Subject: Gantry cutting machine for our plate-cutting cells

We build cutting tables with fume extraction and sell complete cells to steel fabricators. For these we need a rail-mounted CNC gantry with one oxy-fuel and one plasma torch, 120 a year, delivered with its track.

Either torch must cover a 2,000 x 4,000 mm plate. Oxy-fuel work is normally up to 120 mm thick, and now and then 180 mm, when torches may be reset by hand. Each torch, 5 kg with its hoses, needs 150 mm of powered height travel and must not sink when power fails. We want 12 m/min between cuts and contours within 0.5 mm.

Our two foundation beams are 7 m long, with track lines 3,140 mm apart. The right one is 300 mm wide. The left one reaches 850 mm outside its track line, where current and gas arrive. The table's slats lie 35 mm above the beams. Nothing that travels may reach further than 2,150 mm from the table's centre line or 1,800 mm above the beams. The whole delivery may weigh 1,500 kg.

The 100 A plasma source is fixed: 690 x 330 mm, 760 mm high with feet and handles, 50 kg, 380 V three-phase. Everything else may draw 2 kW at 220 V. Expect slag, grinding dust and rough handling. The emergency stop must end motion, fuel gas and arc start, and nothing may restart by itself.

We aim to pay 12,000 euros without the source. Your plate and sheet-metal shop should make it. We know that its press brake bends 1,250 mm at most and that its mill can't take a piece that spans the table.

The designer's answer:

**What the gantry has to carry and survive**

The cutting forces are almost nil. The loads come from moving the mass, from jams and from people. I estimate 1,320 kg in all, of which rails, racks, pads and clips are about 440 kg, so some 880 kg moves. With the console, cabinet and carriage all toward the left, a left wheel carries about 3 kN.

The worst jam is one side blocked while the other still drives. An operator leaning on the console with 200 N, 710 mm above its foot, adds 142 N m there.

**A track that stands slag**

Profile guides on both sides would need a machined bed 6 m long, and slag lies exactly where they run. Crane rail of 24 kg/m on levelled pads costs less and tolerates dirt. Three 2 m lengths make 5,994 mm. Less the 1,390 mm truck and two 30 mm buffers, that leaves 4,544 mm of travel. Two lengths would leave about 2,550 mm, too short for the plate.

Four plain wheels of 110 mm run on the rail heads. Each has two ball bearings on a fixed 25 mm axle. With 3 kN, 67 mm from one wall and 142 mm from the other, the axle sees 137 N m, or 89 MPa. Steel scrapers clear the rail ahead of the wheels.

Only the left rail guides. Guiding on both would clamp the gantry when it warms: 3,140 mm of steel grows 1.1 mm over 30 K. So four eccentric rollers grip the left rail head, and the right truck floats 2.5 mm each way. If one truck is blocked, the other's 2,019 N acts over 3,140 mm against rollers 1,290 mm apart. That puts 4.9 kN on a roller rated at 8.4 kN static.

**Two motors, and pinions that follow their racks**

One motor with a cross shaft would need a 3 m shaft and its bearings, so each truck gets its own stepper. A pinion of 20 teeth, module 2, moves 125.7 mm a turn. Driven directly, a 200-step motor would move 0.63 mm a step, coarser than the 0.5 mm allowed. A 5:1 reducer brings that to 0.13 mm, and 12 m/min takes 477 motor rpm. Thrust is 8.5 N m x 5 x 0.95 / 20 mm = 2,019 N a side. I rate it at half, or 2,000 N for both, against 440 N to accelerate 880 kg at 0.5 m/s².

Servos would notice a lost step, but the price aim speaks for open-loop steppers. A switch on each truck squares the gantry when it homes.

Since the right truck floats, its pinion must follow the rack. Each drive hangs on a swing plate that a spring presses home. At peak thrust the teeth push apart with 2,019 x tan 20° = 735 N, and the spring gives 970 N at the same 110 mm lever, or 835 N once the truck has floated 2.5 mm outward. The pivot lies on the rack's pitch line, so thrust has no lever. With the pivot level with the pinion's axis, thrust would turn the plate with 40 N m against the spring's 26 N m surplus, and the teeth would climb out in one direction.

**A beam that the shop can make straight**

The brake can't fold a 3.4 m box, so the beam is flat 6 mm laser-cut plate welded round seven diaphragms, 405 mm deep and 260 mm high. Its four long plates weigh about 210 kg. In 12 mm they would weigh twice that, and the delivery would reach about 1,530 kg. Stiffness is no reason to go thicker: about 70 kg of carriage at mid-span bends the box by 0.02 mm.

The guide seats can't be milled on a piece this long. Flat bars are therefore packed straight on the stress-relieved box, stitch welded and ground there by 0.5 mm. Bought double-shaft guides sit on them, 205 mm apart, with sealed rollers.

Twelve M16 bolts and four dowels join the beam to the trucks. Each truck's side and column side are one 8 mm plate. The roof channels are separate because a truck folded in one would exceed the brake. Flanges and drive bearers are faced after welding.

**One carriage for both torches**

Two carriages would let one torch be parked while the other cuts, at the price of a second drive. One carriage moves 2,550 mm. The torches stand 215 mm apart, so they share 2,335 mm, or about 2,300 mm between the limit switches. That still covers the plate. The carriage plate and lifter frames are aluminium, to spare the cross drive: 4.5 N m x 5 x 0.95 / 20 mm gives 1,069 N.

**Height, collisions and thick plate**

A belt lift would let the torch sink without a brake. A 12 x 4 ball screw with a geared DC motor asks little of it: 10 kg of slide and torch turn the screw back with 0.06 N m, against an estimated 0.16 N m of motor drag. At 420 rpm the lift moves 28 mm/s.

Each slide has 158 mm between its stops, because an end switch trips 3 mm before either one: with 150 mm, only 144 mm would be powered. This leaves 152 mm, and 4 mm between the ball nut's screws and the bearing above them.

Between the switches both tips work from 35 to 187 mm above the foundations. Over 35 mm slats, that covers plate to 135 mm, with 17 mm left above it. Both torches and the igniter can be clamped 66 mm higher, for 200 mm.

The plasma torch sits in a sprung bell. Three springs press with 133 N in all, so about 31 N sideways at the tip, plus up to 15 N for the weight of bell and torch, tips it off its seat. Three switches see this, and they also find the plate before piercing. An acetal bush fits the barrel to the bell. The flame torch is clamped rigidly.

**Where the source, cabinet and console fit**

On top of the beam the source would reach 1,060 + 760 = 1,820 mm, over the limit. On a shelf behind the beam, 1,010 mm up, it ends at 1,770 mm. There its centre line lies inside the 1,055 mm wheelbase, as do both torches, so the gantry stands on its wheels without ballast.

A console beside the truck cover would reach 2,380 mm from the centre line. It stands on an arm over the left truck instead and reaches 1,925 mm.

A floor cabinet would send every motor and switch cable down the track. With the cabinet on board, only eight lines cross: 380 V, 220 V, earth, work return, air and three gas hoses. Their chain runs beside the left rail with a wall between gas and mains. Its 140 mm loop radius is 7.8 diameters of the thickest cable. Two shorter chains serve the carriage.

The stop button drops two contactors in series. These feed the motor supplies, gas valves and arc-start relay. A key must be turned to reset.

**Assembly and service**

The track is levelled first, then the trucks are set on it and the beam is lowered onto their dowels. Guides, rack, carriage, lifters, cabinet, source and console follow, then chains and hoses, and the truck covers last. Windows in the truck's outer wall let wheels, motor and reducer come out with the beam in place.

**Check against the brief**

- Plate 2,000 x 4,000 mm, either torch: met, about 2,300 x 4,450 mm shared between switches.
- Thickness: met, 135 mm, and 200 mm after resetting.
- Height travel 150 mm: to be tested. It is 158 mm between the stops and 158 - 2 x 3 = 152 mm between the end switches, but where the switches respond has to be tested.
- Torch holds without power: to be tested, since motor drag is an estimate.
- 12 m/min: to be tested. It takes 477 motor rpm, where a stepper gives less than its rated torque.
- Contour within 0.5 mm: to be tested.
- Foundations: met, with 250 mm pads, about 6,340 mm over pads and chain trays, and a fuse box that ends 770 mm outside the left track line.
- Reach 2,150 mm and height 1,800 mm: met, 1,925 and 1,770 mm.
- Mass 1,500 kg: met by estimate, 1,320 kg.
- 2 kW at 220 V: met, 1,500 W of supplies at about 85% efficiency draw 1.8 kW.
- Emergency stop: met for fuel gas and arc start. All motors lose their power too, but they have no brake: how far 880 kg coasts from 0.2 m/s has to be worked out and measured before release, and if it is too far, the travel motors need brakes. Only the key restarts any of these. It doesn't cut the source's own 380 V.
- Slag, dust and rough handling: missed for the flame torch, which a tipped-up offcut could break. The rest is to be tested.
- Shop limits: met. The longest bend is 1,240 mm, and nothing that spans the table is milled.
- Price: not costed. All pieces and bought parts still have to be priced for 120 a year against the 12,000 euros. Crane rail, open-loop steppers, one carriage and laser-cut weldments serve it.

The weak spots stay open. Lost steps go unseen until the next homing and can spoil a part. The flame torch has neither collision protection nor automatic height sensing, so the operator sets it. I have to ask the buyer whether he wants closed-loop motors and the height unit's optional sensing ring; neither is in the model. A tipped-up offcut could break the flame torch while it burns, so before release it needs a holder that gives way and has a switch in the emergency-stop circuit. Still to be worked out are the force at which it lets go, above the pull of the hoses but below what breaks the torch, a seat that brings the tip back to its place, and how the igniter moves along. The model doesn't have this holder or its switch yet.

design.py (build123d, millimetres) builds the pieces and their assembly, and ends with product, the parts list, where each made piece names the folder of its shop programs. Part 1 of 5:

FILE: design.py
"""Rail-mounted gantry plate cutter with an oxy-fuel and a plasma torch."""

import math

from build123d import *


# ---------------------------------------------------------------- Sizes
# x runs along the beam, y along the rails from the guides' seat, z up from the top of the buyer's two foundation beams.
# The buyer's cutting table stands between those beams on the shop's floor, some 500 lower, with its slats at z = 35.
WIDTH = 3800
SHEET, SHEET_R = 2, 2  # covers, console and cabinet; inner bend radius
CLEAR = {3: 3.4, 4: 4.5, 5: 5.5, 6: 6.6, 8: 9, 10: 11, 12: 13.5, 16: 17.5}  # ISO 273 medium
PITCH = {3: 0.5, 4: 0.7, 5: 0.8, 6: 1, 8: 1.25, 10: 1.5, 12: 1.75, 16: 2}
CAP_HEAD = {3: (5.5, 2.5), 4: (7, 3), 5: (8.5, 4), 6: (10, 5), 8: (13, 6), 10: (16, 8), 12: (18, 10)}  # ISO 4762: across, key
SMALL_KEY = {4: 2.5, 5: 3, 6: 4, 8: 5, 10: 6}  # ISO 7380 and ISO 10642
HEXAGON = {3: (5.5, 2, 2.4), 5: (8, 3.5, 4.7), 6: (10, 4, 5.2), 8: (13, 5.3, 6.8), 12: (18, 7.5, 10.8), 16: (24, 10, 14.8)}  # flats, head, nut
WASHER = {12: (13, 24, 2.5), 16: (17, 30, 3)}  # ISO 7089
BEARINGS = {"6004": (20, 42, 12, 27), "6205": (25, 52, 15, 33.6), "LR5203": (17, 47, 17.5, 25)}  # bore, outside, width, inner ring
CLINCH, BUSHES = (5.4, 8, 2), {18: 6, 25: 22, 50: 6}  # nut: hole, across, height; cable bushes: the wall for each hole
SUNK = 2.24  # countersink across, in screw diameters
PRESS, SLIP, LEAD_IN = 0.02, 0.03, 0.5  # the first two on the diameter

# Racks and pinions
MODULE, PINION_TEETH, BACKLASH, PRESSURE_ANGLE = 2, 20, 0.15, 20
TOOTH = math.pi * MODULE
PINION_R = MODULE * PINION_TEETH / 2
PINION_FACE, PINION_L, PINION_HUB, PINION_BORE = 22, 40, 34, 16
PINION_SET_Z, PINION_DROP = 31, 70  # set screw above the pinion's foot; that foot under the swing plate's top
KEY, KEY_L, KEY_DROP, KEYWAY_TO = 5, 25, 50, 10.3  # DIN 6885 5 x 5
RACK_FACE, RACK_BACK, RACK_TAP = 20, 23, 16  # the back lies RACK_BACK behind the pitch line

# Track: 24 kg/m crane rail in 2 m lengths, cut to whole rack pitches
GAUGE, RAIL_TEETH, RAIL_LENGTHS, RAIL_FRONT = 3140, 318, 3, -600
RAIL_L = RAIL_TEETH * TOOTH
RAIL_REAR = RAIL_FRONT + RAIL_LENGTHS * RAIL_L
RAIL_H, RAIL_FOOT, RAIL_TOE, RAIL_WEB, RAIL_HEAD, RAIL_HEAD_H = 105, 92, 9, 12, 48, 24
RAIL_SCREWS = [k * RAIL_L / 7 for k in range(-3, 4)]
RAIL_MIDDLES = [(k - (RAIL_LENGTHS - 1) / 2) * RAIL_L for k in range(RAIL_LENGTHS)]
TRACK_RACK_HOLES = [middle + y for middle in RAIL_MIDDLES for y in RAIL_SCREWS]
RAIL_RACK_Z = RAIL_H - RAIL_HEAD_H - RACK_FACE / 2
PAD, PAD_T, PAD_INSET, PADS_A_LENGTH = (250, 100), 20, 55, 4  # a pad lies under each end of each length
PAD_Y = [middle + (k / (PADS_A_LENGTH - 1) - 0.5) * (RAIL_L - 2 * PAD_INSET) for middle in RAIL_MIDDLES for k in range(PADS_A_LENGTH)]
PAD_ANCHORS, PAD_JACKS = [[(s * 102, s * k * 28) for s in (-1, 1)] for k in (1, -1)]
PAD_ANCHOR_D, JACK_L = 22, 30  # the M12 anchors have 5 of room each way, to set the gauge
FISHPLATE, FISH_SCREWS, FISH_Z = (240, 30, 10), (30, 90), 43
RAIL_FISH_HOLES = [(-RAIL_WEB / 2, s * (RAIL_L / 2 - y), FISH_Z) for s in (-1, 1) for y in FISH_SCREWS]
RAIL_TOP = PAD_T + RAIL_H
CLIP, CLIP_X, CLIP_LIP, CLIP_HEEL = (50, 40, 25), 62, 10, 12
CLIP_NOSE, CLIP_PUSH, CLIP_PUSH_L = RAIL_FOOT / 2 - CLIP_X - CLIP_LIP, (13, 5.5), 40  # the side screw's y and z, and its length
STOP_T, STOP_W, STOP_TOP_W, STOP_H, STOP_FOOT, STOP_BUFFER_Z, STOP_RIB_X = 8, 160, 110, 180, 105, 150, 44  # for 4.8 kN, a run into it at full speed
BIG_BUFFER, SMALL_BUFFER = (50, 30, 10), (30, 20, 8)  # across, high, thread
CAM, CAM_SCREWS, CAM_Y = (60, 40, 15), 30, (-400, 180)  # CAM_Y: along the first and the last rail
RAIL_CAM_HOLES = [y + s * CAM_SCREWS / 2 for y in CAM_Y for s in (-1, 1)]

# Trucks: x outward from the rail's middle, y from the truck's middle
TRUCK_Y, TRUCK_L, TRUCK_IN, TRUCK_OUT = 155, 1390, -75, 150
TRUCK_LOW, TRUCK_SILL, TRUCK_TOP = 100, 135, 505
WALL_T, END_T, DECK_T, DECK_R, DECK_LEG = 8, 10, 6, 8, 50
TRUCK_W, TRUCK_MID = TRUCK_OUT - TRUCK_IN, (TRUCK_OUT + TRUCK_IN) / 2
TRUCK_ROOM, WALL_END = TRUCK_W - 2 * WALL_T, TRUCK_L / 2 - END_T
NOTCH_X, NOTCH_Z = (-32, 37), 131
COLUMN_D, COLUMN_TOP, FLANGE_T = 430, 790, 18
SEAT_STOCK, BAR_STOCK = 2, 0.5  # milled off flanges, feet and bearers; ground off the guide bars
EDGE_STOCK = 2  # milled off a cut edge that another piece is screwed to
COLUMN_Y = (-TRUCK_Y, COLUMN_D - TRUCK_Y)
COLUMN_X = GAUGE / 2 + TRUCK_MID
COLUMN_BOLTS = [(x, y) for x in (-72, 72) for y in (60, 270, 380)]
BOLT_PORTS, BOLT_PORT_D = [(s * COLUMN_X + u, v) for s in (-1, 1) for u, v in COLUMN_BOLTS], 40  # over the bolts, for a socket
COLUMN_DOWELS, DOWEL, COLUMN_DUCT, DUCT_Y = [(0, 60), (0, 380)], (10, 26), (100, 230), 220
DRIVE_WINDOW, DRIVE_WINDOW_AT = (330, 270), (45, 325)  # motor and reducer come out through it
WHEEL_WINDOW, WHEEL_WINDOW_AT = (130, 130), (600, 285)  # to change a wheel and to reach the rollers' nuts
COVER_OUT = (WIDTH - GAUGE) / 2
COVER_LIP_Z, COVER_EAVE_Z, COVER_LIP_H = 473, 367, 20
COVER_SLOPE = math.atan2(COVER_LIP_Z - COVER_EAVE_Z, COVER_OUT - SHEET - TRUCK_OUT)
COVER_LIP_SCREW_Z, COVER_MID_SCREW, COVER_EAVE_SCREW, COVER_SKIRT_SCREW_Z = 485, 230, 25, 155
AXLE_Y, AXLE_D, WHEEL_D, WHEEL_W, WHEEL_BORE = (-500, 555), 25, 110, 60, 44
AXLE_Z = RAIL_TOP + WHEEL_D / 2
AXLE_CAP, AXLE_TAP, SPACER_D, SPACER_BORE, SHIM = (64, 8), 26, 32, 25.5, (35, 25.1, 1)
SPACER_L = {"inner": -TRUCK_IN - WALL_T - WHEEL_W / 2, "middle": WHEEL_W - 2 * BEARINGS["6205"][2], "outer": TRUCK_OUT - WALL_T - WHEEL_W / 2 - SHIM[2]}
ROLLER_PLATE, ROLLER_Y, ROLLER_THROW = (70, 15), 645, 1
ROLLER_X = (RAIL_HEAD + BEARINGS["LR5203"][1]) / 2
STUD_FLATS, STUD_HEX, STUD_DROP, STUD_COLLAR, STUD_JOURNAL, STUD_SHANK, STUD_THREAD = 30, 11, 13, 24, 21.5, 36, 24
STUD_D, STUD_HOLE, CIRCLIP = 16, 16.25, (16.2, 23, 1)  # DIN 471, 17 mm
SCRAPER, SCRAPER_LOW, SCRAPER_SCREW, SCRAPER_GAP = (76, 4), 108, 20, 1
SIDE_FLOAT = 2.5  # each way: the left rail guides, and the right truck only rests on its rail

# Swing drive: origin on the pinion's axis at the swing plate's top, x away from the rack
SHOULDER_L, SWING_FLOAT = 12, 0.2
SWING_T, SWING_HALF, SWING_ARM, SWING_END_R, SWING_PILOT = SHOULDER_L - SWING_FLOAT, 50, 110, 28, 60
SWING_PIVOT, SWING_KEEPER = [(-PINION_R, s * SWING_ARM) for s in (-1, 1)]  # on the rack's pitch line, so the drive's thrust has no lever
SWING_SLOT = round(math.degrees(SIDE_FLOAT / SWING_ARM), 1)  # each way
SWING_RANGE = (-0.1, SWING_SLOT)  # inward the teeth meet before the slot ends
SPRING_X, SWING_TONGUE = 58, (18, 14)
SHOULDER, BELL_SCREW = (16, 24, 11, 18, 12, 8), (6, 10, 4.5, 9.5, 5, 3)  # ISO 7379: shoulder, head, head height, thread length, thread, key
SPRING_D, SPRING_COILS, SPRING_FITTED = 32, 6, 55
MESH_SPRING, CROSS_SPRING = (5, 73), (4.5, 72)  # wire, free length: 970 and 570 N; at peak thrust the teeth push apart with 735 and 390
SEAT_T, SEAT_FLOOR, SEAT_PILOT, SPRING_BACK, SPRING_BOLT = 10, 4, (21.5, 8), 158, 70
TRAVEL_DRIVE = (RAIL_WEB / 2 + RACK_BACK + PINION_R, 0, 150)
BEARER, SPRING_BRACKET, SPRING_PORT = (50, 13), (84, 50, 6), 44
TRACK_SENSOR_X, TRACK_SENSOR_L, TRACK_SENSOR_GAP = -38, 70, 2  # one on each truck, so that homing squares the gantry
TRACK_SENSOR_Z = PAD_T + RAIL_RACK_Z + CAM[2] / 2 + TRACK_SENSOR_GAP
NEMA34 = dict(side=86, length=118, holes=69.6, screw=6, pilot=73, shaft=14, reach=32, front=9, rear=20, corner=6)
NEMA24 = dict(side=60, length=130, holes=47.1, screw=4, pilot=38.1, shaft=8, reach=21, front=6, rear=22, corner=4)
REDUCER_L, REDUCER_RATIO, REDUCER_FLANGE_T, REDUCER_SHAFT_L, REDUCER_KEY_Z = 90, 5, 8, 34, -19.5
# A neck carries each reducer; its bearing, just over the pinion, leaves the reducer's shaft a third of the travel's tooth load and half of the cross drive's.
TRAVEL = dict(motor=NEMA34, neck=140, across=114, pilot=60, bolts=100, screw=6, shaft=16)
CROSS = dict(motor=NEMA24, neck=88, across=84, pilot=50, bolts=70, screw=5, shaft=14)
NECK_FLANGE, NECK_BORE, NECK_PILOT_H, NECK_DROP, NECK_KEYHOLE = (114, 14), 36, 5, 22, (8, 30)  # the last: across and bearing of the way to the set screw
SHAFT_D, SHAFT_GAP, SHAFT_SOCKET, SHAFT_SET_DROP = 28, 8, 30, 21  # its top and its set screw lie so far under the reducer

# Beam
BEAM_L, BEAM_T, BEAM_Y, BEAM_Z = 3440, 6, (15 - BAR_STOCK, 420), (800, 1060)
BEAM_ROOM = (BEAM_Y[1] - BEAM_Y[0] - 2 * BEAM_T, BEAM_Z[1] - BEAM_Z[0] - 2 * BEAM_T)
BEAM_MID = (sum(BEAM_Y) / 2, sum(BEAM_Z) / 2)
FRONT_WALL_TOP, UPPER_BAR, LOWER_BAR = 1085, (1045, 1115), (790, 880)
DIAPHRAGM_X, DIAPHRAGM_T, DIAPHRAGM_WINDOW, END_FRAME_RIM = [490 * k for k in range(-3, 4)], 5, (280, 150), 24
CABLE_FLOOR, CABLE_FLOOR_R = (2990, 220, 30), 6  # long, wide, and its turned-down ends
END_CAP_SCREWS = [(u * (BEAM_ROOM[0] / 2 - 11), v * (BEAM_ROOM[1] / 2 - 11)) for u in (-1, 1) for v in (-1, 1)]
GUIDE_Z, GUIDE_SCREWS = (860, 1065), [57 * (k - 29.5) for k in range(60)]
GUIDE_W, GUIDE_H, GUIDE_SHAFT, GUIDE_SHAFT_Z, GUIDE_SINK = 42, 20, 10, 13, (11, 7)
GUIDE_BLOCK, GUIDE_BLOCK_TOP, GUIDE_ROLLER, GUIDE_BLOCK_HOLES = (100, 96, 12), 36, (30, 14), (50, 40)
CROSS_RACK_TEETH, CROSS_RACK_Z, CROSS_RACK_SCREWS = 546, 1103, [372 * (k - 4.5) for k in range(10)]
LIMIT_X = {-1: -1515, 1: 1545}  # the left switch stands 30 further in, to keep the igniter off the truck
LIMIT_Z, LIMIT_LEVER, LIMIT_ROLLER, LIMIT_HOLES, LIMIT_CABLE_X = 953, (70, 50), 18, [(24, 10.5), (80, -10.5)], 1685  # ME-8108: holes 56 x 21
SHELF_X, SHELF_REAR, SHELF_TOP, SHELF_TUBE, SHELF_DECK_T, SHELF_ARMS = (-1720, 50), 780, 1010, (40, 3, 5), 3, 5
SHELF_PORT, SHELF_PORT_AT = (90, 240), (-730, 580)
BUFFER_Y, BUFFER_Z, BUFFER_ANGLE = 100, 1096, (60, 30, 10)  # for 2.2 kN
HOSE_PORT, HOSE_PORT_AT = (150, 160), (-235, 200)  # in the beam's top
BACK_PORTS, BACK_PORT_Z, BACK_PORT_H = [(-1118, 260), (-730, 110), (140, 110)], 910, 100  # middle and length

# Carriage
CARRIAGE_X, CARRIAGE_W, CARRIAGE_T, CARRIAGE_Z, BLOCK_SPREAD = 127.5, 420, 12, (635, 1258), 280
CARRIAGE_FACE, CARRIAGE_LEFT = -GUIDE_BLOCK_TOP - CARRIAGE_T, CARRIAGE_X - CARRIAGE_W / 2
CROSS_ENDS = (-1260, 1290)  # of the carriage's middle at the buffers; the switches trip 13 before
CROSS_RANGE = [end - CARRIAGE_X for end in CROSS_ENDS]
CROSS_DRIVE = (25, BEAM_Y[0] + RACK_BACK + PINION_R, 1162)
BRIDGE_X, BRIDGE_T, BRIDGE_SCREWS = (-140, 335), 20, (-50, 70, 190, 310)
BRIDGE_Z, BRIDGE_REAR = CROSS_DRIVE[2] + SWING_FLOAT, CROSS_DRIVE[1] + SPRING_BACK
BRIDGE_TOP = BRIDGE_Z + BRIDGE_T
SPRING_PLATE, SPRING_PLATE_SCREW = (100, 40, 10), 36
DOG, DOG_X, DOG_LOW, DOG_SCREWS = (40, 30), 205, 1080, 20
JUNCTION_BOX, JUNCTION_AT, SPARK_UNIT, SPARK_Z = (100, 60, 55), (200, 30), (36, 50, 52), 1085

# Lifters: x from the torch's axis, y from the carriage plate's face
LIFTER_X = {"flame": 20, "plasma": 235}
STROKE, LIFTED = 158, {"flame": 114, "plasma": 0}  # between the stops, where both tips reach from z = 32 to 190; 6 less between the end switches
LIFTER_W, LIFTER_D, LIFTER_FLANGE, LID_T, LIFTER_COVER_SCREWS = 172, 145, 16, 5, (660, 850, 1030, 1230)
LID_Z = CARRIAGE_Z[1] - LID_T
BACK_W, BACK_T, BACK_LOW, BACK_SCREWS = 164, 10, 640, [(x, z) for x in (-62, 62) for z in (660, 1241)]
LIFTER_PORTS, LIFTER_PORT_D = [(0, 1205), (60, 1205)], 25
SPINE_X, SPINE_T, SPINE_FRONT, SPINE_SCREWS, LID_SCREWS = 20, 15, -130, (680, 820, 1120, 1220), (-40, -100)
SLIDE_Y, SLIDE_X, SLIDE_D, SLIDE_TOP, SLIDE_FOOT = -70, (-30, -10), 60, 850, {"flame": 208, "plasma": 297}
SLIDE_TOP_SCREW, SLIDE_FOOT_SCREW = 15, 20
SLIDE_MID = sum(SLIDE_X) / 2
LIFT_RAIL_TOP, LIFT_RAIL_PITCH, LIFT_RAIL_L = 845, 60, {"flame": 590, "plasma": 500}  # profile rail 20
LIFT_BLOCK_Z, LIFT_BLOCK_HOLES = (685, 790), (36, 32)
BALL_X, BALL_LEAD, BALL_TOP, BALL_THREAD, BALL_NUT_D, BALL_NUT_PCD = -56, 4, 1040, 220, 24, 32
LIFT_PLATE_X, NUT_BRACKET_END, NUT_BRACKET_T = -82, 15, 15
SUPPORT_Z, SUPPORT_T, SUPPORT_BORE, SUPPORT_PCD = 1042, 15, 34, 42  # FK10
SUPPORT_LEG, SUPPORT_ROWS = 20, (10, 38)
MOTOR_PLATE_Z, MOTOR_PLATE_T, LIFT_MOTOR_PILOT, LIFT_MOTOR_PCD, LIFT_PLATE_SCREW = 1105, 10, 25, 32, 20
STOP_PIN, STOP_PIN_Y, LIFT_SENSOR_Y, SENSOR_L, SENSOR_GAP = (12, 30), -92, -48, 42, 1
STOP_PIN_Z = (SLIDE_TOP - STOP_PIN[0] / 2, SLIDE_TOP + NUT_BRACKET_T + STROKE + STOP_PIN[0] / 2)
LIFT_SENSOR_Z = (SLIDE_TOP + 3, SLIDE_TOP + NUT_BRACKET_T + STROKE - 3)

# Torches
TORCH_Y = {"flame": -217, "plasma": -272}
FLAME_D, FLAME_TIP, FLAME_ARM_T, FLAME_COLLAR, FLAME_SLIT = 32, 146, 20, (50, 30), 2
IGNITER_X, IGNITER_D, FLAME_CLAMP_Y, FLAME_JAW = -66, 14, -26, (24, 36)
IGNITER_STEM = 86  # plain under the arm's top, so it can follow the torch 66 upward
PLASMA_D, PLASMA_TIP, PLASMA_TOP, PLASMA_ARM_T, RING_D, RING_BORE = 38, 32, 470, 30, 134, 66
BELL_D, BELL_H, BELL_BORE, BELL_FLOOR, BELL_SPIGOT, BELL_RIM, BELL_SET_Z = (124, 108), 80, 48, 14, 4, 6, (25, 60)
BELL_SENSOR_R, BELL_SCALLOP, BELL_SPRING_R, BELL_POCKET = 47, 34, 42, (14, 72)
BELL_SPRING = (1.2, 10, 7, 22, 32)  # wire, across, coils, fitted, free
BELL_GRIP = BELL_H - BELL_POCKET[1] + BELL_SPRING[3]
VALVE_Y, VALVE_PORT_Z, VALVE_X, IGNITER_PORT_X, GAS_INLET_X, VALVE_SCREWS = -70, 20, (-40, 17, 74), -61, (56, 76, 96), (-11.5, 45.5)

# Console: origin at the middle of its lower front edge
CONSOLE_AT, CONSOLE_W, CONSOLE_D, CONSOLE_SKIRT, CONSOLE_PANEL, CONSOLE_LEAN = (-1685, -500, 925), 480, 220, 70, 527, 12.5
CONTROLLER, CONTROLLER_AT, CONTROLLER_CASE = (350, 505, 6), (-58, 264), (300, 440, 60)
CONTROLLER_SCREWS = [(u * 166, v * 243) for u in (-1, 1) for v in (-1, 1)]
SCREEN, SCREEN_AT, KEYPAD, KEYPAD_AT = (246, 190), (-8, 97), (286, 180), (-8, -128)
STOP_BUTTON_AT, ROCKER_AT, USB_AT, LAMP_AT = (102, -98), (105, -176), (62, -192), (17, -194)
STRIP, STRIP_AT, STRIP_WINDOW = (80, 505), (182, 264), (64, 230)
STRIP_SCREWS = [(u * 33, v * 245) for u in (-1, 1) for v in (-1, 0, 1)]
SELECTOR_AT, KEY_SWITCH_AT, BUTTON_AT = (14, 192), (14, -160), (14, -205)
TOGGLES_AT = [(u, v) for u in (-17, 17) for v in (36, -38)]
CONSOLE_DOOR, CONSOLE_DOOR_V = (400, 420), 265
ARM_TUBE, ARM_FOOT_Y, ARM_HEAD_Y, ARM_PORT = (70, 3, 6), -390, -420, 50
ARM_BASE, ARM_BASE_SCREWS, ARM_TOP, ARM_TOP_SCREWS = (170, 270, 10), (130, 230), (140, 140, 8), (110, 110)
CONSOLE_FLOOR_T, ARM_DUCT = 6, 60

# Cabinet: origin at the middle of its lower front edge; u and v on its mounting plate as seen from behind
CABINET_AT, CABINET = (-1260, 430, SHELF_TOP), (860, 300, 600)
CABINET_BOLTS = [(x, y) for x in (-370, 370) for y in (140, 260)]
CABINET_RIM, FAN_Z, FAN_HOLES, LOUVRE, LOUVRES = 22, 490, 105, (130, 10), [70 + 22 * k for k in range(14)]
FILTER, FILTER_Z, FILTER_POSTS, FAN_FILTER_T = (200, 350), 213, (170, 320), 10
GASKET, DOOR_GAP = (20, 3), 2  # wide and thick; squeezed by a third
DOOR_SCREWS = [(u * 419, v * 289) for u in (-1, 0, 1) for v in (-1, 0, 1) if u or v]
ENTRY_AT, ENTRY_HOLES, ENTRY_WINDOW = (142, 130), [22.5 * k for k in range(-5, 6)], (252, 36)
PANEL, PANEL_T, POST, PANEL_POSTS = (780, 530), 2.5, (16, 15), [(u * 375, v * 250) for u in (-1, 1) for v in (-1, 1)]
STEP_DRIVE, STEP_DRIVES_AT = (52, 130, 97), [(340 - 70 * k, 150) for k in range(3)]
BIG_SUPPLY, BIG_SUPPLY_HOLES, BIG_SUPPLIES_AT = (124, 225, 41), (50, 150), [(85, 135), (-55, 135)]
SMALL_SUPPLY, SMALL_SUPPLY_HOLES, SMALL_SUPPLIES_AT = (97, 159, 30), (77, 117), [(335, -60), (220, -60)]
ARC_UNIT, ARC_UNIT_AT, FLAME_UNIT, FLAME_UNIT_AT = (250, 190, 71), (-260, 120), (120, 80, 55), (-290, -80)
BOARD, BOARD_T, BOARD_AT, STANDOFF_H = (170, 90), 1.6, (30, -70), 10
BOARD_HOLES = [(u, v) for u in (-80, 4, 80) for v in (-40, 40)]
BOARD_R, BOARD_TERMINAL_Y, BOARD_INLET_X, FUSE_Y, RELAY_X = 3, 38, 60, -15, [25 * k - 62 for k in range(5)]
CABINET_EARTH, DOOR_EARTH = (-150, 200), (-300, 90)  # x, y on the floor; x, z on the door
DIN_L, DIN_AT, LUG = 520, (-25, -190), 9
BREAKER, CONTACTOR, SAFETY_RELAY, TERMINALS = (36, 82, 72), (45, 78, 86), (22.5, 90, 100), (250, 84, 48)
CONTACTORS_U, SAFETY_U, BREAKER_U = (85, 30), 135, 185

# Plasma source: origin under the middle of its feet
SOURCE, SOURCE_AT, SOURCE_FOOT_H, SOURCE_FEET, SOURCE_HANDLE = (690, 330, 675), (-325, 597), 40, (560, 230), (180, 45)
ARC_INTERFACE, ARC_INTERFACE_AT = (40, 80, 35), (-803, 660)  # on the shelf beside the source

# Drag chains
LINK_P, LINK_H, LINK_W, LINK_PLATE, LINK_PIVOT, LINK_HOLES, LINK_FOOT, LINK_FOOT_T = 75, 64, 100, 4, 26, 50, 35, 10
CHAIN_Y, RISER, TRACK_CHAIN_X = 175, (40, 80, 50), -1800
TRAY_L, TRAY_W, TRAY_H, TRAY_SCREWS, TRAY_ANCHOR = 1240, 112, 22, (-450, 450), -600
TRAY_FOOT, ANCHOR_SCREWS = (40, 170, 10), [(TRAY_ANCHOR, s * LINK_HOLES / 2) for s in (-1, 1)]
CHAIN_Z = BRIDGE_TOP + RISER[2] + LINK_FOOT
CHAIN_RISE = CHAIN_Z - BEAM_Z[1] - SHEET - LINK_FOOT
TRACK_BEND = 30  # at each pivot of the track chain's loop: radius 140, for the 380 V cable
TRACK_RISE = LINK_P / math.tan(math.radians(TRACK_BEND / 2))
TRACK_CHAIN_LOW = TRAY_FOOT[2] + SHEET + LINK_FOOT
TRACK_CHAIN_Z = TRACK_CHAIN_LOW + TRACK_RISE
BEND_START = math.degrees(math.asin((CHAIN_RISE / LINK_P - 1) / 2))
LINK_SWING, LINK_DIVIDER = {"left": 60, "right": 60, "track": 36}, 3  # between a pivot's stops; the wall between gas and mains
SUPPLY_BOX, SUPPLY_BOX_AT = (180, 140, 85), (-2250, 2100)  # 260 outside the truck's path
GAS_PANEL, GAS_PANEL_AT, GAS_COCK_Z, GAS_COCK_END = (320, 80, 100, 4), (-2200, 2850), 60, 44  # in the open, 500 from the fuses
GAS_COCKS_Y = [70 * (k - 1.5) for k in range(4)]
SUPPLY_EARTH, EARTH_AT, LUG_L = (40, -SUPPLY_BOX[1] / 2, 50), (-700, 370), 26
FEED_BRACKET, FEED_PORT, FEED_SCREW_DROP, FEED_REACH = (100, 100, 55, 6), (100, 56), 35, 40
# For each chain: the pivot at its moving end, its heading, the links before the loop, and all its links.
CHAINS = {
    "left": ((-70, CHAIN_Y, CHAIN_Z), (-1, 0, 0), 13, 25),
    "right": ((240, CHAIN_Y, CHAIN_Z), (1, 0, 0), 13, 27),
    "track": ((TRACK_CHAIN_X, TRUCK_Y + TRUCK_L / 2 + FEED_REACH, TRACK_CHAIN_Z), (0, 1, 0), 32, 39),
}
TRAVEL_RANGE = (RAIL_FRONT + BIG_BUFFER[1] - TRUCK_Y + TRUCK_L / 2, RAIL_REAR - BIG_BUFFER[1] - TRUCK_Y - TRUCK_L / 2)
# Rubber trim on each cut edge that cables or hoses pass: the opening, its corner radius and its wall
TRIMS = {
    "Feed trim": (FEED_PORT, 10, END_T),
    "Window trim": (DRIVE_WINDOW, 30, WALL_T),
    "Duct trim": (COLUMN_DUCT, 20, BEAM_Z[0] + BEAM_T - COLUMN_TOP + FLANGE_T),
    "Hose trim": (HOSE_PORT, 20, BEAM_T),
    **{name: ((length, BACK_PORT_H), 20, BEAM_T) for name, (x, length) in zip(("Cabinet trim", "Source trim"), BACK_PORTS)},
    "Shelf trim": (SHELF_PORT, 20, SHELF_DECK_T),
}

# ---------------------------------------------------------------- Features
X, Y, Z = Vector(1, 0, 0), Vector(0, 1, 0), Vector(0, 0, 1)
CUT = Mode.SUBTRACT
LOW = (Align.CENTER, Align.CENTER, Align.MIN)


def at(point, z=Z, x=None):
    """A place: its origin, and where its z and x axes point."""
    return Location(Plane(tuple(point), x_dir=x, z_dir=z))


def corners(w, h, u=0, v=0):
    return [(u + a * w / 2, v + b * h / 2) for a in (-1, 1) for b in (-1, 1)]


def ring_of(r, count, first=45, u=0, v=0):
    return [(u + r * math.cos(a), v + r * math.sin(a)) for a in (math.radians(first + 360 * k / count) for k in range(count))]


def level(points, z):
    return [(u, v, z) for u, v in points]


def block(x, y, z, mode=Mode.ADD):
    """A box between two values on each axis."""
    with Locations((sum(x) / 2, sum(y) / 2, sum(z) / 2)):
        Box(abs(x[1] - x[0]), abs(y[1] - y[0]), abs(z[1] - z[0]), mode=mode)


def pads(size, *points, mode=Mode.ADD):
    """Boxes that stand on the points."""
    with Locations(*points):
        Box(*size, align=LOW, mode=mode)


def bosses(d, length, way, *points, mode=Mode.ADD):
    with Locations(*[at(p, way) for p in points]):
        Cylinder(d / 2, length, align=LOW, mode=mode)


def holes(d, depth, way, *points):
    bosses(d, depth, way, *points, mode=CUT)


def sunk_holes(screw, depth, way, *points):
    """Clearance holes with the countersink of ISO 10642."""
    with Locations(*[at(p, -way) for p in points]):
        CounterSinkHole(CLEAR[screw] / 2, SUNK * screw / 2, depth, 90)


def seats(d, depth, way, *points):
    """Bores that locate something, each with its lead-in."""
    with Locations(*[at(p, -way) for p in points]):
        CounterSinkHole(d / 2, d / 2 + LEAD_IN, depth, 90)


def pierce(d, *points):
    """Round holes in the open sketch."""
    with Locations(*points):
        Circle(d / 2, mode=CUT)


def window(size, radius, *points):
    """Rounded openings in the open sketch."""
    with Locations(*points):
        RectangleRounded(*size, radius, mode=CUT)


def outline(*points):
    """A face through corners (u, v) or (u, v, radius), on the xy plane."""
    area = sum(a[0] * b[1] - b[0] * a[1] for a, b in zip(points, points[1:] + points[:1]))
    with BuildSketch() as face:
        Polygon(*[p[:2] for p in points][:: 1 if area > 0 else -1], align=None)
        for u, v, radius in (p for p in points if len(p) == 3):
            fillet(face.vertices().sort_by_distance((u, v, 0))[0], radius)
    return face.sketch


def half_section(*points):
    """The half section (radius, z) of a round piece."""
    return Plane.XZ * outline(*points)


def folded(points, t=SHEET, r=SHEET_R):
    """The section of a bent sheet: the points run along one face, and the metal lies to their left."""
    line = [Vector(p) for p in points]
    left = [Z.cross((b - a).normalized()) for a, b in zip(line, line[1:])]
    near, far = [points[0]], [tuple(line[0] + left[0] * t)[:2]]
    for corner, a, b in zip(line[1:], left, left[1:]):
        outer = a.cross(b).Z > 0
        near.append((corner.X, corner.Y, r + t * outer))
        far.append((*tuple(corner + (a + b) * (t / (1 + a.dot(b))))[:2], r + t * (not outer)))
    return outline(*near, points[-1], tuple(line[-1] + left[-1] * t)[:2], *far[::-1])


def square_tube(side, wall, r):
    with BuildSketch() as section:
        RectangleRounded(side, side, r)
        RectangleRounded(side - 2 * wall, side - 2 * wall, r - wall, mode=CUT)
    return section.sketch


def hexagon(flats):
    with BuildSketch() as section:
        RegularPolygon(flats / 2, 6, major_radius=False)
    return section.sketch


def sleeve(d, bore, length, edge=0.5):
    with BuildPart() as part:
        Cylinder(d / 2, length, align=LOW)
        Hole(bore / 2)
        if edge:
            chamfer(part.edges().filter_by(GeomType.CIRCLE), edge)
    return part.part


# ---------------------------------------------------------------- Standard parts
def make_cap_screw(d, length):
    across, key = CAP_HEAD[d]
    with BuildPart() as screw:
        revolve(half_section((0, -length), (d / 2 - 0.5, -length), (d / 2, 0.5 - length), (d / 2, 0), (across / 2, 0), (across / 2, 0.9 * d), (across / 2 - 0.1 * d, d), (0, d)), Axis.Z)
        extrude(Pos(0, 0, d) * hexagon(key), -0.55 * d, mode=CUT)
    return screw.part


def make_button_screw(d, length):
    with BuildPart() as screw:
        revolve(half_section((0, -length), (d / 2 - 0.5, -length), (d / 2, 0.5 - length), (d / 2, 0), (0.95 * d, 0), (0.95 * d, 0.3 * d, 0.3 * d), (0.4 * d, 0.55 * d), (0, 0.55 * d)), Axis.Z)
        extrude(Pos(0, 0, 0.55 * d) * hexagon(SMALL_KEY[d]), -0.35 * d, mode=CUT)
    return screw.part


def make_sunk_screw(d, length):
    with BuildPart() as screw:
        revolve(half_section((0, -length), (d / 2 - 0.5, -length), (d / 2, 0.5 - length), (d / 2, (1 - SUNK) * d / 2), (SUNK * d / 2, 0), (0, 0)), Axis.Z)
        extrude(hexagon(SMALL_KEY[d]), -0.4 * d, mode=CUT)
    return screw.part


def make_bolt(d, length):
    with BuildPart() as bolt:
        extrude(hexagon(HEXAGON[d][0]), HEXAGON[d][1])
        revolve(half_section((0, -length), (d / 2 - 0.6, -length), (d / 2, 0.6 - length), (d / 2, 0), (0, 0)), Axis.Z)
    return bolt.part


def make_set_screw(d, length):
    with BuildPart() as screw:
        revolve(half_section((0, -length), (d / 2 - 0.6, -length), (d / 2, 0.6 - length), (d / 2, 0), (0, 0)), Axis.Z)
        extrude(hexagon(d / 2), -0.6 * d, mode=CUT)
    return screw.part


def make_nut(d, flats=None, height=None):
    with BuildPart() as nut:
        extrude(hexagon(flats or HEXAGON[d][0]), height or HEXAGON[d][2])
        Hole(d / 2)
    return nut.part


def make_washer(d):
    bore, across, t = WASHER[d]
    return sleeve(across, bore, t, 0)


def make_dowel(d, length):
    with BuildPart() as pin:
        Cylinder(d / 2, length, align=LOW)
        chamfer(pin.edges().filter_by(GeomType.CIRCLE), d / 10)
    return pin.part


def make_inner_ring(number):
    bore, _, width, ring = BEARINGS[number]
    return sleeve(ring, bore, width)


def make_outer_ring(number):
    _, outside, width, ring = BEARINGS[number]
    return sleeve(outside, ring + 0.2, width)


def make_circlip():
    with BuildPart() as clip:
        with BuildSketch():
            Circle(CIRCLIP[1] / 2)
            pierce(CIRCLIP[0], (0, 0))
            Rectangle(CIRCLIP[1], 2, align=(Align.MIN, Align.CENTER), mode=CUT)
        extrude(amount=CIRCLIP[2])
    return clip.part


def make_key():
    """Lies in a shaft along z, on its +x side."""
    with BuildPart() as key:
        with BuildSketch(Plane.YZ.offset(PINION_BORE / 2 - 3)):
            SlotOverall(KEY_L, KEY, rotation=90)
        extrude(amount=KEY)
    return key.part


def make_shoulder_screw(size, grip):
    d, head, head_h, length, thread, key = size
    r, end = (d - SLIP) / 2, -grip - length
    with BuildPart() as screw:
        revolve(half_section((0, end), (thread / 2, end), (thread / 2, -grip), (r, -grip), (r, 0), (head / 2, 0), (head / 2, head_h - 1), (head / 2 - 1, head_h), (0, head_h)), Axis.Z)
        extrude(Pos(0, 0, head_h) * hexagon(key), -0.55 * head_h, mode=CUT)
    return screw.part


def make_buffer(d, height, thread):
    with BuildPart() as buffer:
        Cylinder(d / 2, height, align=LOW)
        fillet(buffer.edges().sort_by(Axis.Z)[-1], d / 8)
        holes(thread, 1.5 * thread, Z, (0, 0, 0))
    return buffer.part


def make_sensor(length=SENSOR_L):
    """M12 x 1 inductive switch; its face lies on z = 0 and looks down."""
    with BuildPart() as sensor:
        Cylinder(6, length - 5, align=LOW)
        bosses(10, 5, Z, (0, 0, length - 5))
    return sensor.part


def make_clinch_nut():
    """Its shank stands up into the sheet."""
    hole, across, h = CLINCH
    with BuildPart() as nut:
        revolve(half_section((2, -h), (across / 2, -h), (across / 2, 0), (hole / 2, 0), (hole / 2, h), (2, h)), Axis.Z)
    return nut.part


def make_cable_bush(hole):
    r, length = hole / 2, BUSHES[hole]
    with BuildPart() as bush:
        revolve(half_section((r - 2.5, -length - 2.5), (r - 0.5, -length - 2.5), (r + 0.8, -length), (r, -length), (r, 0), (r + 3, 0), (r + 3, 2), (r - 2.5, 2, 1.5)), Axis.Z)
    return bush.part


def make_trim(name):
    """Its flange lies on z = 0, and its lip catches behind the wall."""
    (w, h), r, wall = TRIMS[name]
    with BuildPart() as trim:
        for proud, z, height in ((3, 0, 2), (0, 0, -wall), (0.8, -wall, -2)):
            with BuildSketch(Plane.XY.offset(z)):
                RectangleRounded(w + 2 * proud, h + 2 * proud, r + proud)
                window((w - 5, h - 5), r - 2.5, (0, 0))
            extrude(amount=height)
    return trim.part


def make_hole_plug():
    r = BOLT_PORT_D / 2
    with BuildPart() as plug:
        revolve(half_section((0, 0), (r - 2.5, 0), (r - 2.5, -BEAM_T - 2.5), (r - 0.5, -BEAM_T - 2.5), (r + 0.8, -BEAM_T), (r, -BEAM_T), (r, 0), (r + 3, 0), (r + 3, 2, 1.5), (0, 2)), Axis.Z)
    return plug.part


def make_earth_lug():
    with BuildPart() as lug:
        with BuildSketch():
            Circle(6)
            Rectangle(LUG_L, 7, align=(Align.MIN, Align.CENTER))
            pierce(6.4, (0, 0))
        extrude(amount=1)
        bosses(7, 12, -X, (LUG_L, 0, 3.6))
    return lug.part


def make_lock_washer():
    return sleeve(11, 6.4, 1, 0)


def make_standoff():
    with BuildPart() as post:
        extrude(hexagon(5.5), STANDOFF_H)
        bosses(3, 6, -Z, (0, 0, 0))
        holes(3, 7, -Z, (0, 0, STANDOFF_H))
    return post.part


# ---------------------------------------------------------------- Track
def make_rail():
    neck = RAIL_H - RAIL_HEAD_H
    half = [(RAIL_FOOT / 2, 0), (RAIL_FOOT / 2, RAIL_TOE), (RAIL_FOOT / 2 - 12, RAIL_TOE), (RAIL_WEB / 2, 2 * RAIL_TOE, 8), (RAIL_WEB / 2, neck), (RAIL_HEAD / 2, neck), (RAIL_HEAD / 2, RAIL_H, 1.5)]
    with BuildPart() as rail:
        extrude(Plane.XZ * outline(*half, *[(-p[0], *p[1:]) for p in half[::-1]]), RAIL_L / 2, both=True)
        holes(CLEAR[6], RAIL_WEB, X, *[(-RAIL_WEB / 2, y, RAIL_RACK_Z) for y in RAIL_SCREWS])
        holes(6, RAIL_WEB, X, *[(-RAIL_WEB / 2, y, RAIL_RACK_Z) for y in RAIL_CAM_HOLES])
        holes(10, RAIL_WEB, X, *RAIL_FISH_HOLES)
    return rail.part


def make_fishplate():
    """Ties two lengths of rail by the inner side of their webs."""
    with BuildPart() as plate:
        pads(FISHPLATE, (0, 0, 0))
        holes(CLEAR[10], FISHPLATE[2], Z, *[(s * x, 0, 0) for s in (-1, 1) for x in FISH_SCREWS])
    return plate.part


def make_rack(teeth, screws):
    """Along y about its middle, the pitch line on x = 0 and the teeth toward +x; tapped M6 from the back."""
    slant, end = math.tan(math.radians(PRESSURE_ANGLE)), teeth * TOOTH / 2
    tip, root = TOOTH / 4 - MODULE * slant, TOOTH / 4 + 1.25 * MODULE * slant
    flanks = [(x, (k + 0.5) * TOOTH - end + y) for k in range(teeth) for x, y in ((-1.25 * MODULE, -root), (MODULE, -tip), (MODULE, tip), (-1.25 * MODULE, root))]
    with BuildPart() as rack:
        extrude(outline((-RACK_BACK, -end), (-1.25 * MODULE, -end), *flanks, (-1.25 * MODULE, end), (-RACK_BACK, end)), RACK_FACE / 2, both=True)
        holes(6, RACK_TAP, X, *[(-RACK_BACK, y, 0) for y in screws])
    return rack.part


def make_rail_pad():
    """Two jack screws level it; it is then packed and anchored."""
    with BuildPart() as pad:
        with BuildSketch():
            RectangleRounded(*PAD, 5)
            pierce(12, (-CLIP_X, 0), (CLIP_X, 0))
            pierce(10, *PAD_JACKS)
            pierce(PAD_ANCHOR_D, *PAD_ANCHORS)
        extrude(amount=PAD_T)
    return pad.part


def make_rail_clip():
    """A strap from the rail's toe at -x to its own heel, with the screw between them: the toe takes 9 kN of 20. A set screw in the heel lines the rail up."""
    end = CLIP_NOSE + CLIP[0]
    with BuildPart() as clip:
        block((CLIP_NOSE, end), (-CLIP[1] / 2, CLIP[1] / 2), (0, CLIP[2]))
        block((CLIP_NOSE, end - CLIP_HEEL), (-CLIP[1], CLIP[1]), (0, RAIL_TOE), CUT)
        Hole(CLEAR[12] / 2)
        holes(6, CLIP_HEEL, -X, (end, *CLIP_PUSH))
    return clip.part


def make_rail_stop():
    """Its face lies on y = 0, and its foot points to -y."""
    with BuildPart() as stop:
        extrude(Plane.YZ * folded([(-STOP_FOOT, 0), (0, 0), (0, STOP_H)], STOP_T, 10), STOP_W / 2, both=True)
        for s in (-1, 1):
            extrude(Plane.XZ * outline((s * STOP_W / 2, STOP_H / 3), (s * STOP_W / 2, STOP_H), (s * STOP_TOP_W / 2, STOP_H)), STOP_T, mode=CUT)
        holes(CLEAR[12], STOP_T, Z, *[(s * CLIP_X, -PAD_INSET, 0) for s in (-1, 1)])
        holes(CLEAR[BIG_BUFFER[2]], STOP_T, -Y, (0, 0, STOP_BUFFER_Z))
    return stop.part


def make_stop_rib():
    """Stands in the stop's corner, clear of the bend."""
    t, toe, top = STOP_T, 5 - STOP_FOOT, STOP_H - 5
    with BuildPart() as rib:
        extrude(outline((-t - 12, t), (-t, t + 12), (-t, top), (-t - 12, top), (toe, t + 12), (toe, t)), t / 2, both=True)
    return rib.part


def make_switch_cam():
    with BuildPart() as cam:
        Box(*CAM)
        holes(CLEAR[6], CAM[1], Y, *[(s * CAM_SCREWS / 2, -CAM[1] / 2, 0) for s in (-1, 1)])
    return cam.part


def make_chain_tray():
    with BuildPart() as tray:
        extrude(Plane.YZ * folded([(-TRAY_W / 2, TRAY_H), (-TRAY_W / 2, 0), (TRAY_W / 2, 0), (TRAY_W / 2, TRAY_H)]), TRAY_L / 2, both=True)
        holes(CLEAR[5], SHEET, Z, *[(x, 0, 0) for x in TRAY_SCREWS], *level(ANCHOR_SCREWS, 0))
    return tray.part


def make_tray_foot():
    with BuildPart() as foot:
        pads(TRAY_FOOT, (0, 0, 0))
        holes(5, TRAY_FOOT[2], Z, *[(0, k * LINK_HOLES / 2, 0) for k in (-1, 0, 1)])
        holes(CLEAR[8], TRAY_FOOT[2], Z, *[(0, s * (TRAY_FOOT[1] / 2 - 12), 0) for s in (-1, 1)])  # floor anchors
    return foot.part


# ---------------------------------------------------------------- Trucks
def truck_wall(low):
    """A side of truck and column in one: u along the rail, v the height. The axle holes are reamed in line."""
    sill, top = TRUCK_TOP - DECK_LEG, COLUMN_TOP - FLANGE_T
    with BuildSketch() as wall:
        add(outline((-WALL_END, low), (WALL_END, low), (WALL_END, sill), (COLUMN_Y[1], sill), (COLUMN_Y[1], top), (COLUMN_Y[0], top), (COLUMN_Y[0], sill), (-WALL_END, sill)))
        pierce(AXLE_D, *[(y, AXLE_Z) for y in AXLE_Y])
    return wall.sketch


def make_inner_wall():
    with BuildPart() as wall:
        extrude(truck_wall(TRUCK_SILL), WALL_T)
    return wall.part


def make_outer_wall():
    with BuildPart() as wall:
        with BuildSketch():
            add(truck_wall(TRUCK_LOW))
            window(DRIVE_WINDOW, 30, DRIVE_WINDOW_AT)
            window(WHEEL_WINDOW, 20, *[(s * WHEEL_WINDOW_AT[0], WHEEL_WINDOW_AT[1]) for s in (-1, 1)])
            pierce(SPRING_PORT, (0, TRAVEL_DRIVE[2] - SWING_T / 2))
            pierce(5, (COVER_MID_SCREW, COVER_LIP_SCREW_Z))
        extrude(amount=WALL_T)
    return wall.part


def cover_screw_seats():
    """Where the cover's end screws enter the end plate's edge: x, z and the outward direction."""
    edge, cos, sin = COVER_OUT - SHEET, math.cos(COVER_SLOPE), math.sin(COVER_SLOPE)
    return [(TRUCK_OUT, COVER_LIP_SCREW_Z, (1, 0)), (edge - COVER_EAVE_SCREW * cos, COVER_EAVE_Z + COVER_EAVE_SCREW * sin, (sin, cos)), (edge, COVER_SKIRT_SCREW_Z, (1, 0))]


FEED_SCREWS = [(s * LINK_HOLES / 2 - TRACK_CHAIN_X - GAUGE / 2, TRACK_CHAIN_Z - LINK_FOOT - FEED_SCREW_DROP) for s in (-1, 1)]


def make_end_plate(feed=False):
    r, edge = DECK_R + DECK_T, COVER_OUT - SHEET
    notch = [(NOTCH_X[0], TRUCK_LOW), (NOTCH_X[0], NOTCH_Z, 5), (NOTCH_X[1], NOTCH_Z, 5), (NOTCH_X[1], TRUCK_LOW)]
    with BuildPart() as plate:
        with BuildSketch():
            add(outline((TRUCK_IN, TRUCK_LOW), *notch, (edge, TRUCK_LOW), (edge, COVER_EAVE_Z, 4), (TRUCK_OUT, COVER_LIP_Z), (TRUCK_OUT, TRUCK_TOP, r), (TRUCK_IN, TRUCK_TOP, r)))
            if feed:
                window(FEED_PORT, 10, (-TRACK_CHAIN_X - GAUGE / 2, TRACK_CHAIN_Z))
                pierce(6, *FEED_SCREWS)
        extrude(amount=END_T / 2, both=True)
        for x, z, out in cover_screw_seats():
            holes(5, 14, -Vector(out), (x, z, 0))
    return plate.part


def make_feed_end_plate():
    """The left truck's rear end, where the supply comes in."""
    return make_end_plate(feed=True)


def deck(length):
    """A channel over both walls, along y from 0. Deck and walls are pieces of their own, for the 1250 brake"""
    with BuildPart() as channel:
        extrude(Plane.XZ * folded([(TRUCK_W / 2, -DECK_LEG), (TRUCK_W / 2, 0), (-TRUCK_W / 2, 0), (-TRUCK_W / 2, -DECK_LEG)], DECK_T, DECK_R), -length)
    return channel.part


def make_rear_deck():
    return deck(WALL_END - COLUMN_Y[1])


def make_front_deck(side=1):
    with BuildPart() as channel:
        add(deck(WALL_END + COLUMN_Y[0]))
        holes(5, DECK_T, -side * X, (side * TRUCK_W / 2, WALL_END - COVER_MID_SCREW, COVER_LIP_SCREW_Z - TRUCK_TOP))
    return channel.part


def make_console_deck():
    y = ARM_FOOT_Y - TRUCK_Y + WALL_END
    with BuildPart() as channel:
        add(make_front_deck(-1))
        holes(ARM_PORT, DECK_T, -Z, (0, y, 0))
        holes(6, DECK_T, -Z, *level(corners(*ARM_BASE_SCREWS, 0, y), 0))
    return channel.part


def make_column_plate():
    with BuildPart() as plate:
        with BuildSketch():
            Rectangle(TRUCK_ROOM, COLUMN_TOP - FLANGE_T - TRUCK_TOP + DECK_LEG, align=(Align.CENTER, Align.MIN))
        extrude(amount=WALL_T)
    return plate.part


def make_column_flange():
    with BuildPart() as flange:
        with BuildSketch():
            Rectangle(TRUCK_W, COLUMN_D, align=(Align.CENTER, Align.MIN))
            window(COLUMN_DUCT, 20, (0, DUCT_Y))
            pierce(16, *COLUMN_BOLTS)
        extrude(amount=FLANGE_T)
        seats(DOWEL[0] - PRESS, FLANGE_T, -Z, *level(COLUMN_DOWELS, FLANGE_T))
    return flange.part


def make_roller_plate():
    """Between the walls at a truck's end: origin over the rail between the studs, the wheel toward -y."""
    end = WALL_END - ROLLER_Y
    with BuildPart() as plate:
        block((TRUCK_IN + WALL_T, TRUCK_OUT - WALL_T), (end - ROLLER_PLATE[0], end), (-ROLLER_PLATE[1] / 2, ROLLER_PLATE[1] / 2))
        with Locations(*[(s * ROLLER_X, ROLLER_THROW) for s in (-1, 1)]):
            Hole(STUD_HOLE / 2)
        chamfer(plate.edges().filter_by(GeomType.CIRCLE), LEAD_IN)  # either side may lie below
        holes(4, 14, Y, *[(s * SCRAPER_SCREW, end - ROLLER_PLATE[0], 0) for s in (-1, 1)])
    return plate.part


def make_drive_bearer():
    with BuildPart() as bearer:
        with BuildSketch():
            with Locations((TRUCK_MID, 0)):
                Rectangle(TRUCK_ROOM, BEARER[0])
            pierce(12, (TRAVEL_DRIVE[0] + SWING_PIVOT[0], 0), (TRACK_SENSOR_X, 0))
        extrude(amount=BEARER[1])
    return bearer.part


def make_spring_bracket():
    """A stirrup on the outer wall, round the mesh spring."""
    w, h, t = SPRING_BRACKET
    depth = TRAVEL_DRIVE[0] + SPRING_BACK + t - TRUCK_OUT
    with BuildPart() as bracket:
        extrude(folded([(0, -w / 2), (depth, -w / 2), (depth, w / 2), (0, w / 2)], t, DECK_R), h / 2, both=True)
        holes(CLEAR[12], t, -X, (depth, 0, 0))
    return bracket.part


def make_wheel():
    _, seat, width, _ = BEARINGS["6205"]
    r, half = (seat - PRESS) / 2, WHEEL_W / 2
    side = [(WHEEL_BORE / 2, half - width), (r, half - width), (r, half - 0.5), (r + 0.5, half), (WHEEL_D / 2 - 2, half), (WHEEL_D / 2, half - 2)]
    with BuildPart() as wheel:
        revolve(half_section(*side, *[(u, -v) for u, v in side[::-1]]), Axis.Z)
    return wheel.part


def make_axle():
    with BuildPart() as axle:
        Cylinder((AXLE_D - PRESS) / 2, TRUCK_W - 1)
        chamfer(axle.edges().filter_by(GeomType.CIRCLE), 1)
        for way in (Z, -Z):
            holes(10, AXLE_TAP, -way, way * (TRUCK_W - 1) / 2)
    return axle.part


def make_axle_cap():
    with BuildPart() as cap:
        Cylinder(AXLE_CAP[0] / 2, AXLE_CAP[1], align=LOW)
        chamfer(cap.edges().sort_by(Axis.Z)[-1], 1.5)
        sunk_holes(10, AXLE_CAP[1], -Z, (0, 0, AXLE_CAP[1]))
    return cap.part


def make_inner_spacer():
    return sleeve(SPACER_D, SPACER_BORE, SPACER_L["inner"])


def make_middle_spacer():
    return sleeve(SPACER_D, SPACER_BORE, SPACER_L["middle"])


def make_outer_spacer():
    return sleeve(SPACER_D, SPACER_BORE, SPACER_L["outer"])


def make_wheel_shim():
    """Picked to fill what the welded walls leave."""
    return sleeve(*SHIM, 0)

def make_roller_stud():
    """The shank stands up from z = 0; the journal under the hexagon is set off toward -y, so that turning the stud closes the roller on the rail."""
    d, _, width, _ = BEARINGS["LR5203"]
    r, groove, end = (d - PRESS) / 2, -STUD_DROP - width, -STUD_DROP - STUD_JOURNAL
    with BuildPart() as stud:
        revolve(half_section((0, end), (r - 0.5, end), (r, end + 0.5), (r, groove - 1.1), (CIRCLIP[0] / 2, groove - 1.1), (CIRCLIP[0] / 2, groove), (r, groove), (r, -STUD_DROP), (STUD_COLLAR / 2, -STUD_DROP), (STUD_COLLAR / 2, -STUD_HEX), (0, -STUD_HEX)).moved(Pos(0, -ROLLER_THROW, 0)), Axis((0, -ROLLER_THROW, 0), Z))
        extrude(hexagon(STUD_FLATS), -STUD_HEX)
        revolve(half_section((0, 0), (STUD_D / 2, 0), (STUD_D / 2, STUD_SHANK - 1.5), (STUD_D / 2 - 1.5, STUD_SHANK), (0, STUD_SHANK)), Axis.Z)
    return stud.part


def make_scraper():
    with BuildPart() as scraper:
        with BuildSketch():
            with Locations((0, SCRAPER_LOW)):
                Rectangle(SCRAPER[0], TRUCK_SILL + ROLLER_PLATE[1] + 2 - SCRAPER_LOW, align=(Align.CENTER, Align.MIN))
            with Locations((0, RAIL_TOP + SCRAPER_GAP)):
                Rectangle(RAIL_HEAD + 2 * (SCRAPER_GAP + SIDE_FLOAT), RAIL_H, align=(Align.CENTER, Align.MAX), mode=CUT)
        extrude(amount=SCRAPER[1])
        sunk_holes(4, SCRAPER[1], -Z, *[(s * SCRAPER_SCREW, TRUCK_SILL + ROLLER_PLATE[1] / 2, SCRAPER[1]) for s in (-1, 1)])
    return scraper.part


def make_truck_cover_a(way=1):
    """Half a cover, from the truck's middle along +y. The halves are butt welded and ground, for the 1250 brake"""
    edge = COVER_OUT - SHEET
    with BuildPart() as cover:
        extrude(Plane.XZ * folded([(TRUCK_OUT, COVER_LIP_Z + COVER_LIP_H), (TRUCK_OUT, COVER_LIP_Z), (edge, COVER_EAVE_Z), (edge, TRUCK_LOW)]), -way * TRUCK_L / 2)
        for x, z, (ox, oz) in cover_screw_seats():
            holes(CLEAR[5], SHEET, Vector(ox, 0, oz), (x, way * (TRUCK_L - END_T) / 2, z))
        holes(CLEAR[5], SHEET, X, (TRUCK_OUT, way * COVER_MID_SCREW, COVER_LIP_SCREW_Z))
    return cover.part


def make_truck_cover_b():
    return make_truck_cover_a(-1)


# ---------------------------------------------------------------- Swing drives
NECK_SCREWS = ring_of(NECK_FLANGE[0] / 2 - 8, 4)


def make_swing_plate():
    """Pivots at -y; the spring on its tongue presses the teeth home, and the slot at +y lets them follow the rack. Milled to 0.2 under the screws' shoulders."""
    h, r = SWING_HALF, SWING_END_R
    end = [(h, h + 10), (SWING_KEEPER[0] + r, SWING_ARM + r, 20), (-h, SWING_ARM + r, 20)]
    with BuildPart() as plate:
        with BuildSketch():
            add(outline(*end, *[(p[0], -p[1], *p[2:]) for p in end[::-1]]))
            with Locations((SPRING_X, 0)):
                Rectangle(SPRING_X, SPRING_D + 4, align=(Align.MAX, Align.CENTER))
                Rectangle(2 * SWING_TONGUE[1], SWING_TONGUE[0])
            with BuildLine(mode=Mode.PRIVATE) as path:
                CenterArc(SWING_PIVOT, 2 * SWING_ARM, 90 - SWING_SLOT, 2 * SWING_SLOT)
            SlotArc(path.edge(), SHOULDER[0] + 0.2, mode=CUT)
        extrude(amount=-SWING_T)
        seats(SWING_PILOT, SWING_T, -Z, (0, 0, 0))
        seats(SHOULDER[0], SWING_T, Z, (*SWING_PIVOT, -SWING_T))
        sunk_holes(6, SWING_T, Z, *level(NECK_SCREWS, -SWING_T))
    return plate.part


def gear_outline():
    """Involute teeth, the first on +x."""
    angle = math.radians(PRESSURE_ANGLE)
    base, root, tip = PINION_R * math.cos(angle), PINION_R - 1.25 * MODULE, PINION_R + MODULE

    def flank(r):
        roll = math.acos(min(base / r, 1))
        return (TOOTH / 2 - BACKLASH) / (2 * PINION_R) + math.tan(angle) - angle - math.tan(roll) + roll

    def point(r, a):
        return (r * math.cos(a), r * math.sin(a))

    step, radii = 2 * math.pi / PINION_TEETH, [base + (tip - base) * (k / 4) ** 1.5 for k in range(5)]
    toe, foot = root + 0.6, flank(base) + 0.035
    with BuildSketch() as gear:
        with BuildLine():
            for a in (k * step for k in range(PINION_TEETH)):
                for s in (-1, 1):
                    Spline(*[point(r, a + s * flank(r)) for r in radii])
                    ThreePointArc(point(base, a + s * flank(base)), point(toe, a + s * (flank(base) + 0.006)), point(root, a + s * foot))
                ThreePointArc(point(tip, a - flank(tip)), point(tip, a), point(tip, a + flank(tip)))
                ThreePointArc(point(root, a + foot), point(root, a + step / 2), point(root, a + step - foot))
        make_face()
    return gear.sketch


def make_pinion():
    with BuildPart() as pinion:
        extrude(gear_outline(), PINION_FACE)
        Cylinder(PINION_HUB / 2, PINION_L, align=LOW)
        seats(PINION_BORE, PINION_L, -Z, (0, 0, PINION_L))
        block((0, KEYWAY_TO), (-KEY / 2, KEY / 2), (0, PINION_L), CUT)
        holes(6, PINION_HUB / 2, -Y, (0, PINION_HUB / 2, PINION_SET_Z))
    return pinion.part


def neck(drive):
    """Stands the reducer off the swing plate; its spigot reaches through that plate and holds the pinion shaft's bearing."""
    _, seat, width, _ = BEARINGS["6004"]
    (flange, flange_t), top, pilot, body = NECK_FLANGE, drive["neck"], drive["pilot"] / 2, drive["across"] / 2
    r, bore, low = (SWING_PILOT - SLIP) / 2, (seat - PRESS) / 2, -NECK_DROP
    inside = [(pilot + LEAD_IN, top), (pilot, top - LEAD_IN), (pilot, top - NECK_PILOT_H), (NECK_BORE / 2, top - NECK_PILOT_H), (NECK_BORE / 2, low + width), (bore, low + width), (bore, low + LEAD_IN), (bore + LEAD_IN, low)]
    step = [(flange / 2, flange_t - 1), (flange / 2 - 1, flange_t), (body, flange_t)] * (body < flange / 2)
    with BuildPart() as part:
        revolve(half_section(*inside, (r - LEAD_IN, low), (r, low + LEAD_IN), (r, 0), (flange / 2, 0), *step, (body, top - 1), (body - 1, top)), Axis.Z)
        holes(6, flange_t if step else 20, Z, *level(NECK_SCREWS, 0))
        holes(drive["screw"], 18, -Z, *level(reducer_screws(drive), top))
    return part.part


def make_neck():
    """The cross drive's, which lifts its reducer above the chains."""
    return neck(CROSS)


def make_travel_neck():
    d, bearing = NECK_KEYHOLE
    way = Vector(*ring_of(1, 1, bearing)[0])
    with BuildPart() as part:
        add(neck(TRAVEL))
        holes(d, TRAVEL["across"] / 2, -way, way * TRAVEL["across"] / 2 + Z * (TRAVEL["neck"] - SHAFT_SET_DROP))
    return part.part


def socket_slot(drive):
    """Runs out at the socket's rim, for the reducer's key."""
    with BuildSketch(Plane.YZ.offset(SHAFT_D / 2)) as slot:
        with Locations((0, drive["neck"] + REDUCER_KEY_Z + 2)):
            SlotOverall(KEY_L + 6, KEY, rotation=90)
    return slot.sketch


def pinion_shaft(drive):
    bore, _, width, _ = BEARINGS["6004"]
    low, step, collar, top = 1 - PINION_DROP, PINION_L - PINION_DROP, width - NECK_DROP, drive["neck"] - SHAFT_GAP
    r, seat = (PINION_BORE - PRESS) / 2, (bore - PRESS) / 2
    with BuildPart() as shaft:
        revolve(half_section((0, low), (r - 1, low), (r, low + 1), (r, step), (seat - 0.5, step), (seat, step + 0.5), (seat, collar), (SHAFT_D / 2 - 2, collar), (SHAFT_D / 2, collar + 2), (SHAFT_D / 2, top), (0, top)), Axis.Z)
        seats(drive["shaft"] + SLIP, SHAFT_SOCKET, -Z, (0, 0, top))
        holes(6, SHAFT_D / 2, -Y, (0, SHAFT_D / 2, drive["neck"] - SHAFT_SET_DROP))
        extrude(socket_slot(drive), -SHAFT_D / 2, mode=CUT)
        with Locations((0, 0, -KEY_DROP)):
            add(make_key(), mode=CUT)
    return shaft.part


def make_pinion_shaft():
    return pinion_shaft(CROSS)


def make_travel_shaft():
    return pinion_shaft(TRAVEL)


def make_pinion_spacer():
    """Between the pinion and the bearing's inner ring."""
    return sleeve(SHAFT_D - 2, BEARINGS["6004"][0] + 0.5, PINION_DROP - PINION_L - NECK_DROP)


def make_mesh_spring():
    return sleeve(SPRING_D, SPRING_D - 2 * MESH_SPRING[0], SPRING_FITTED, 0)
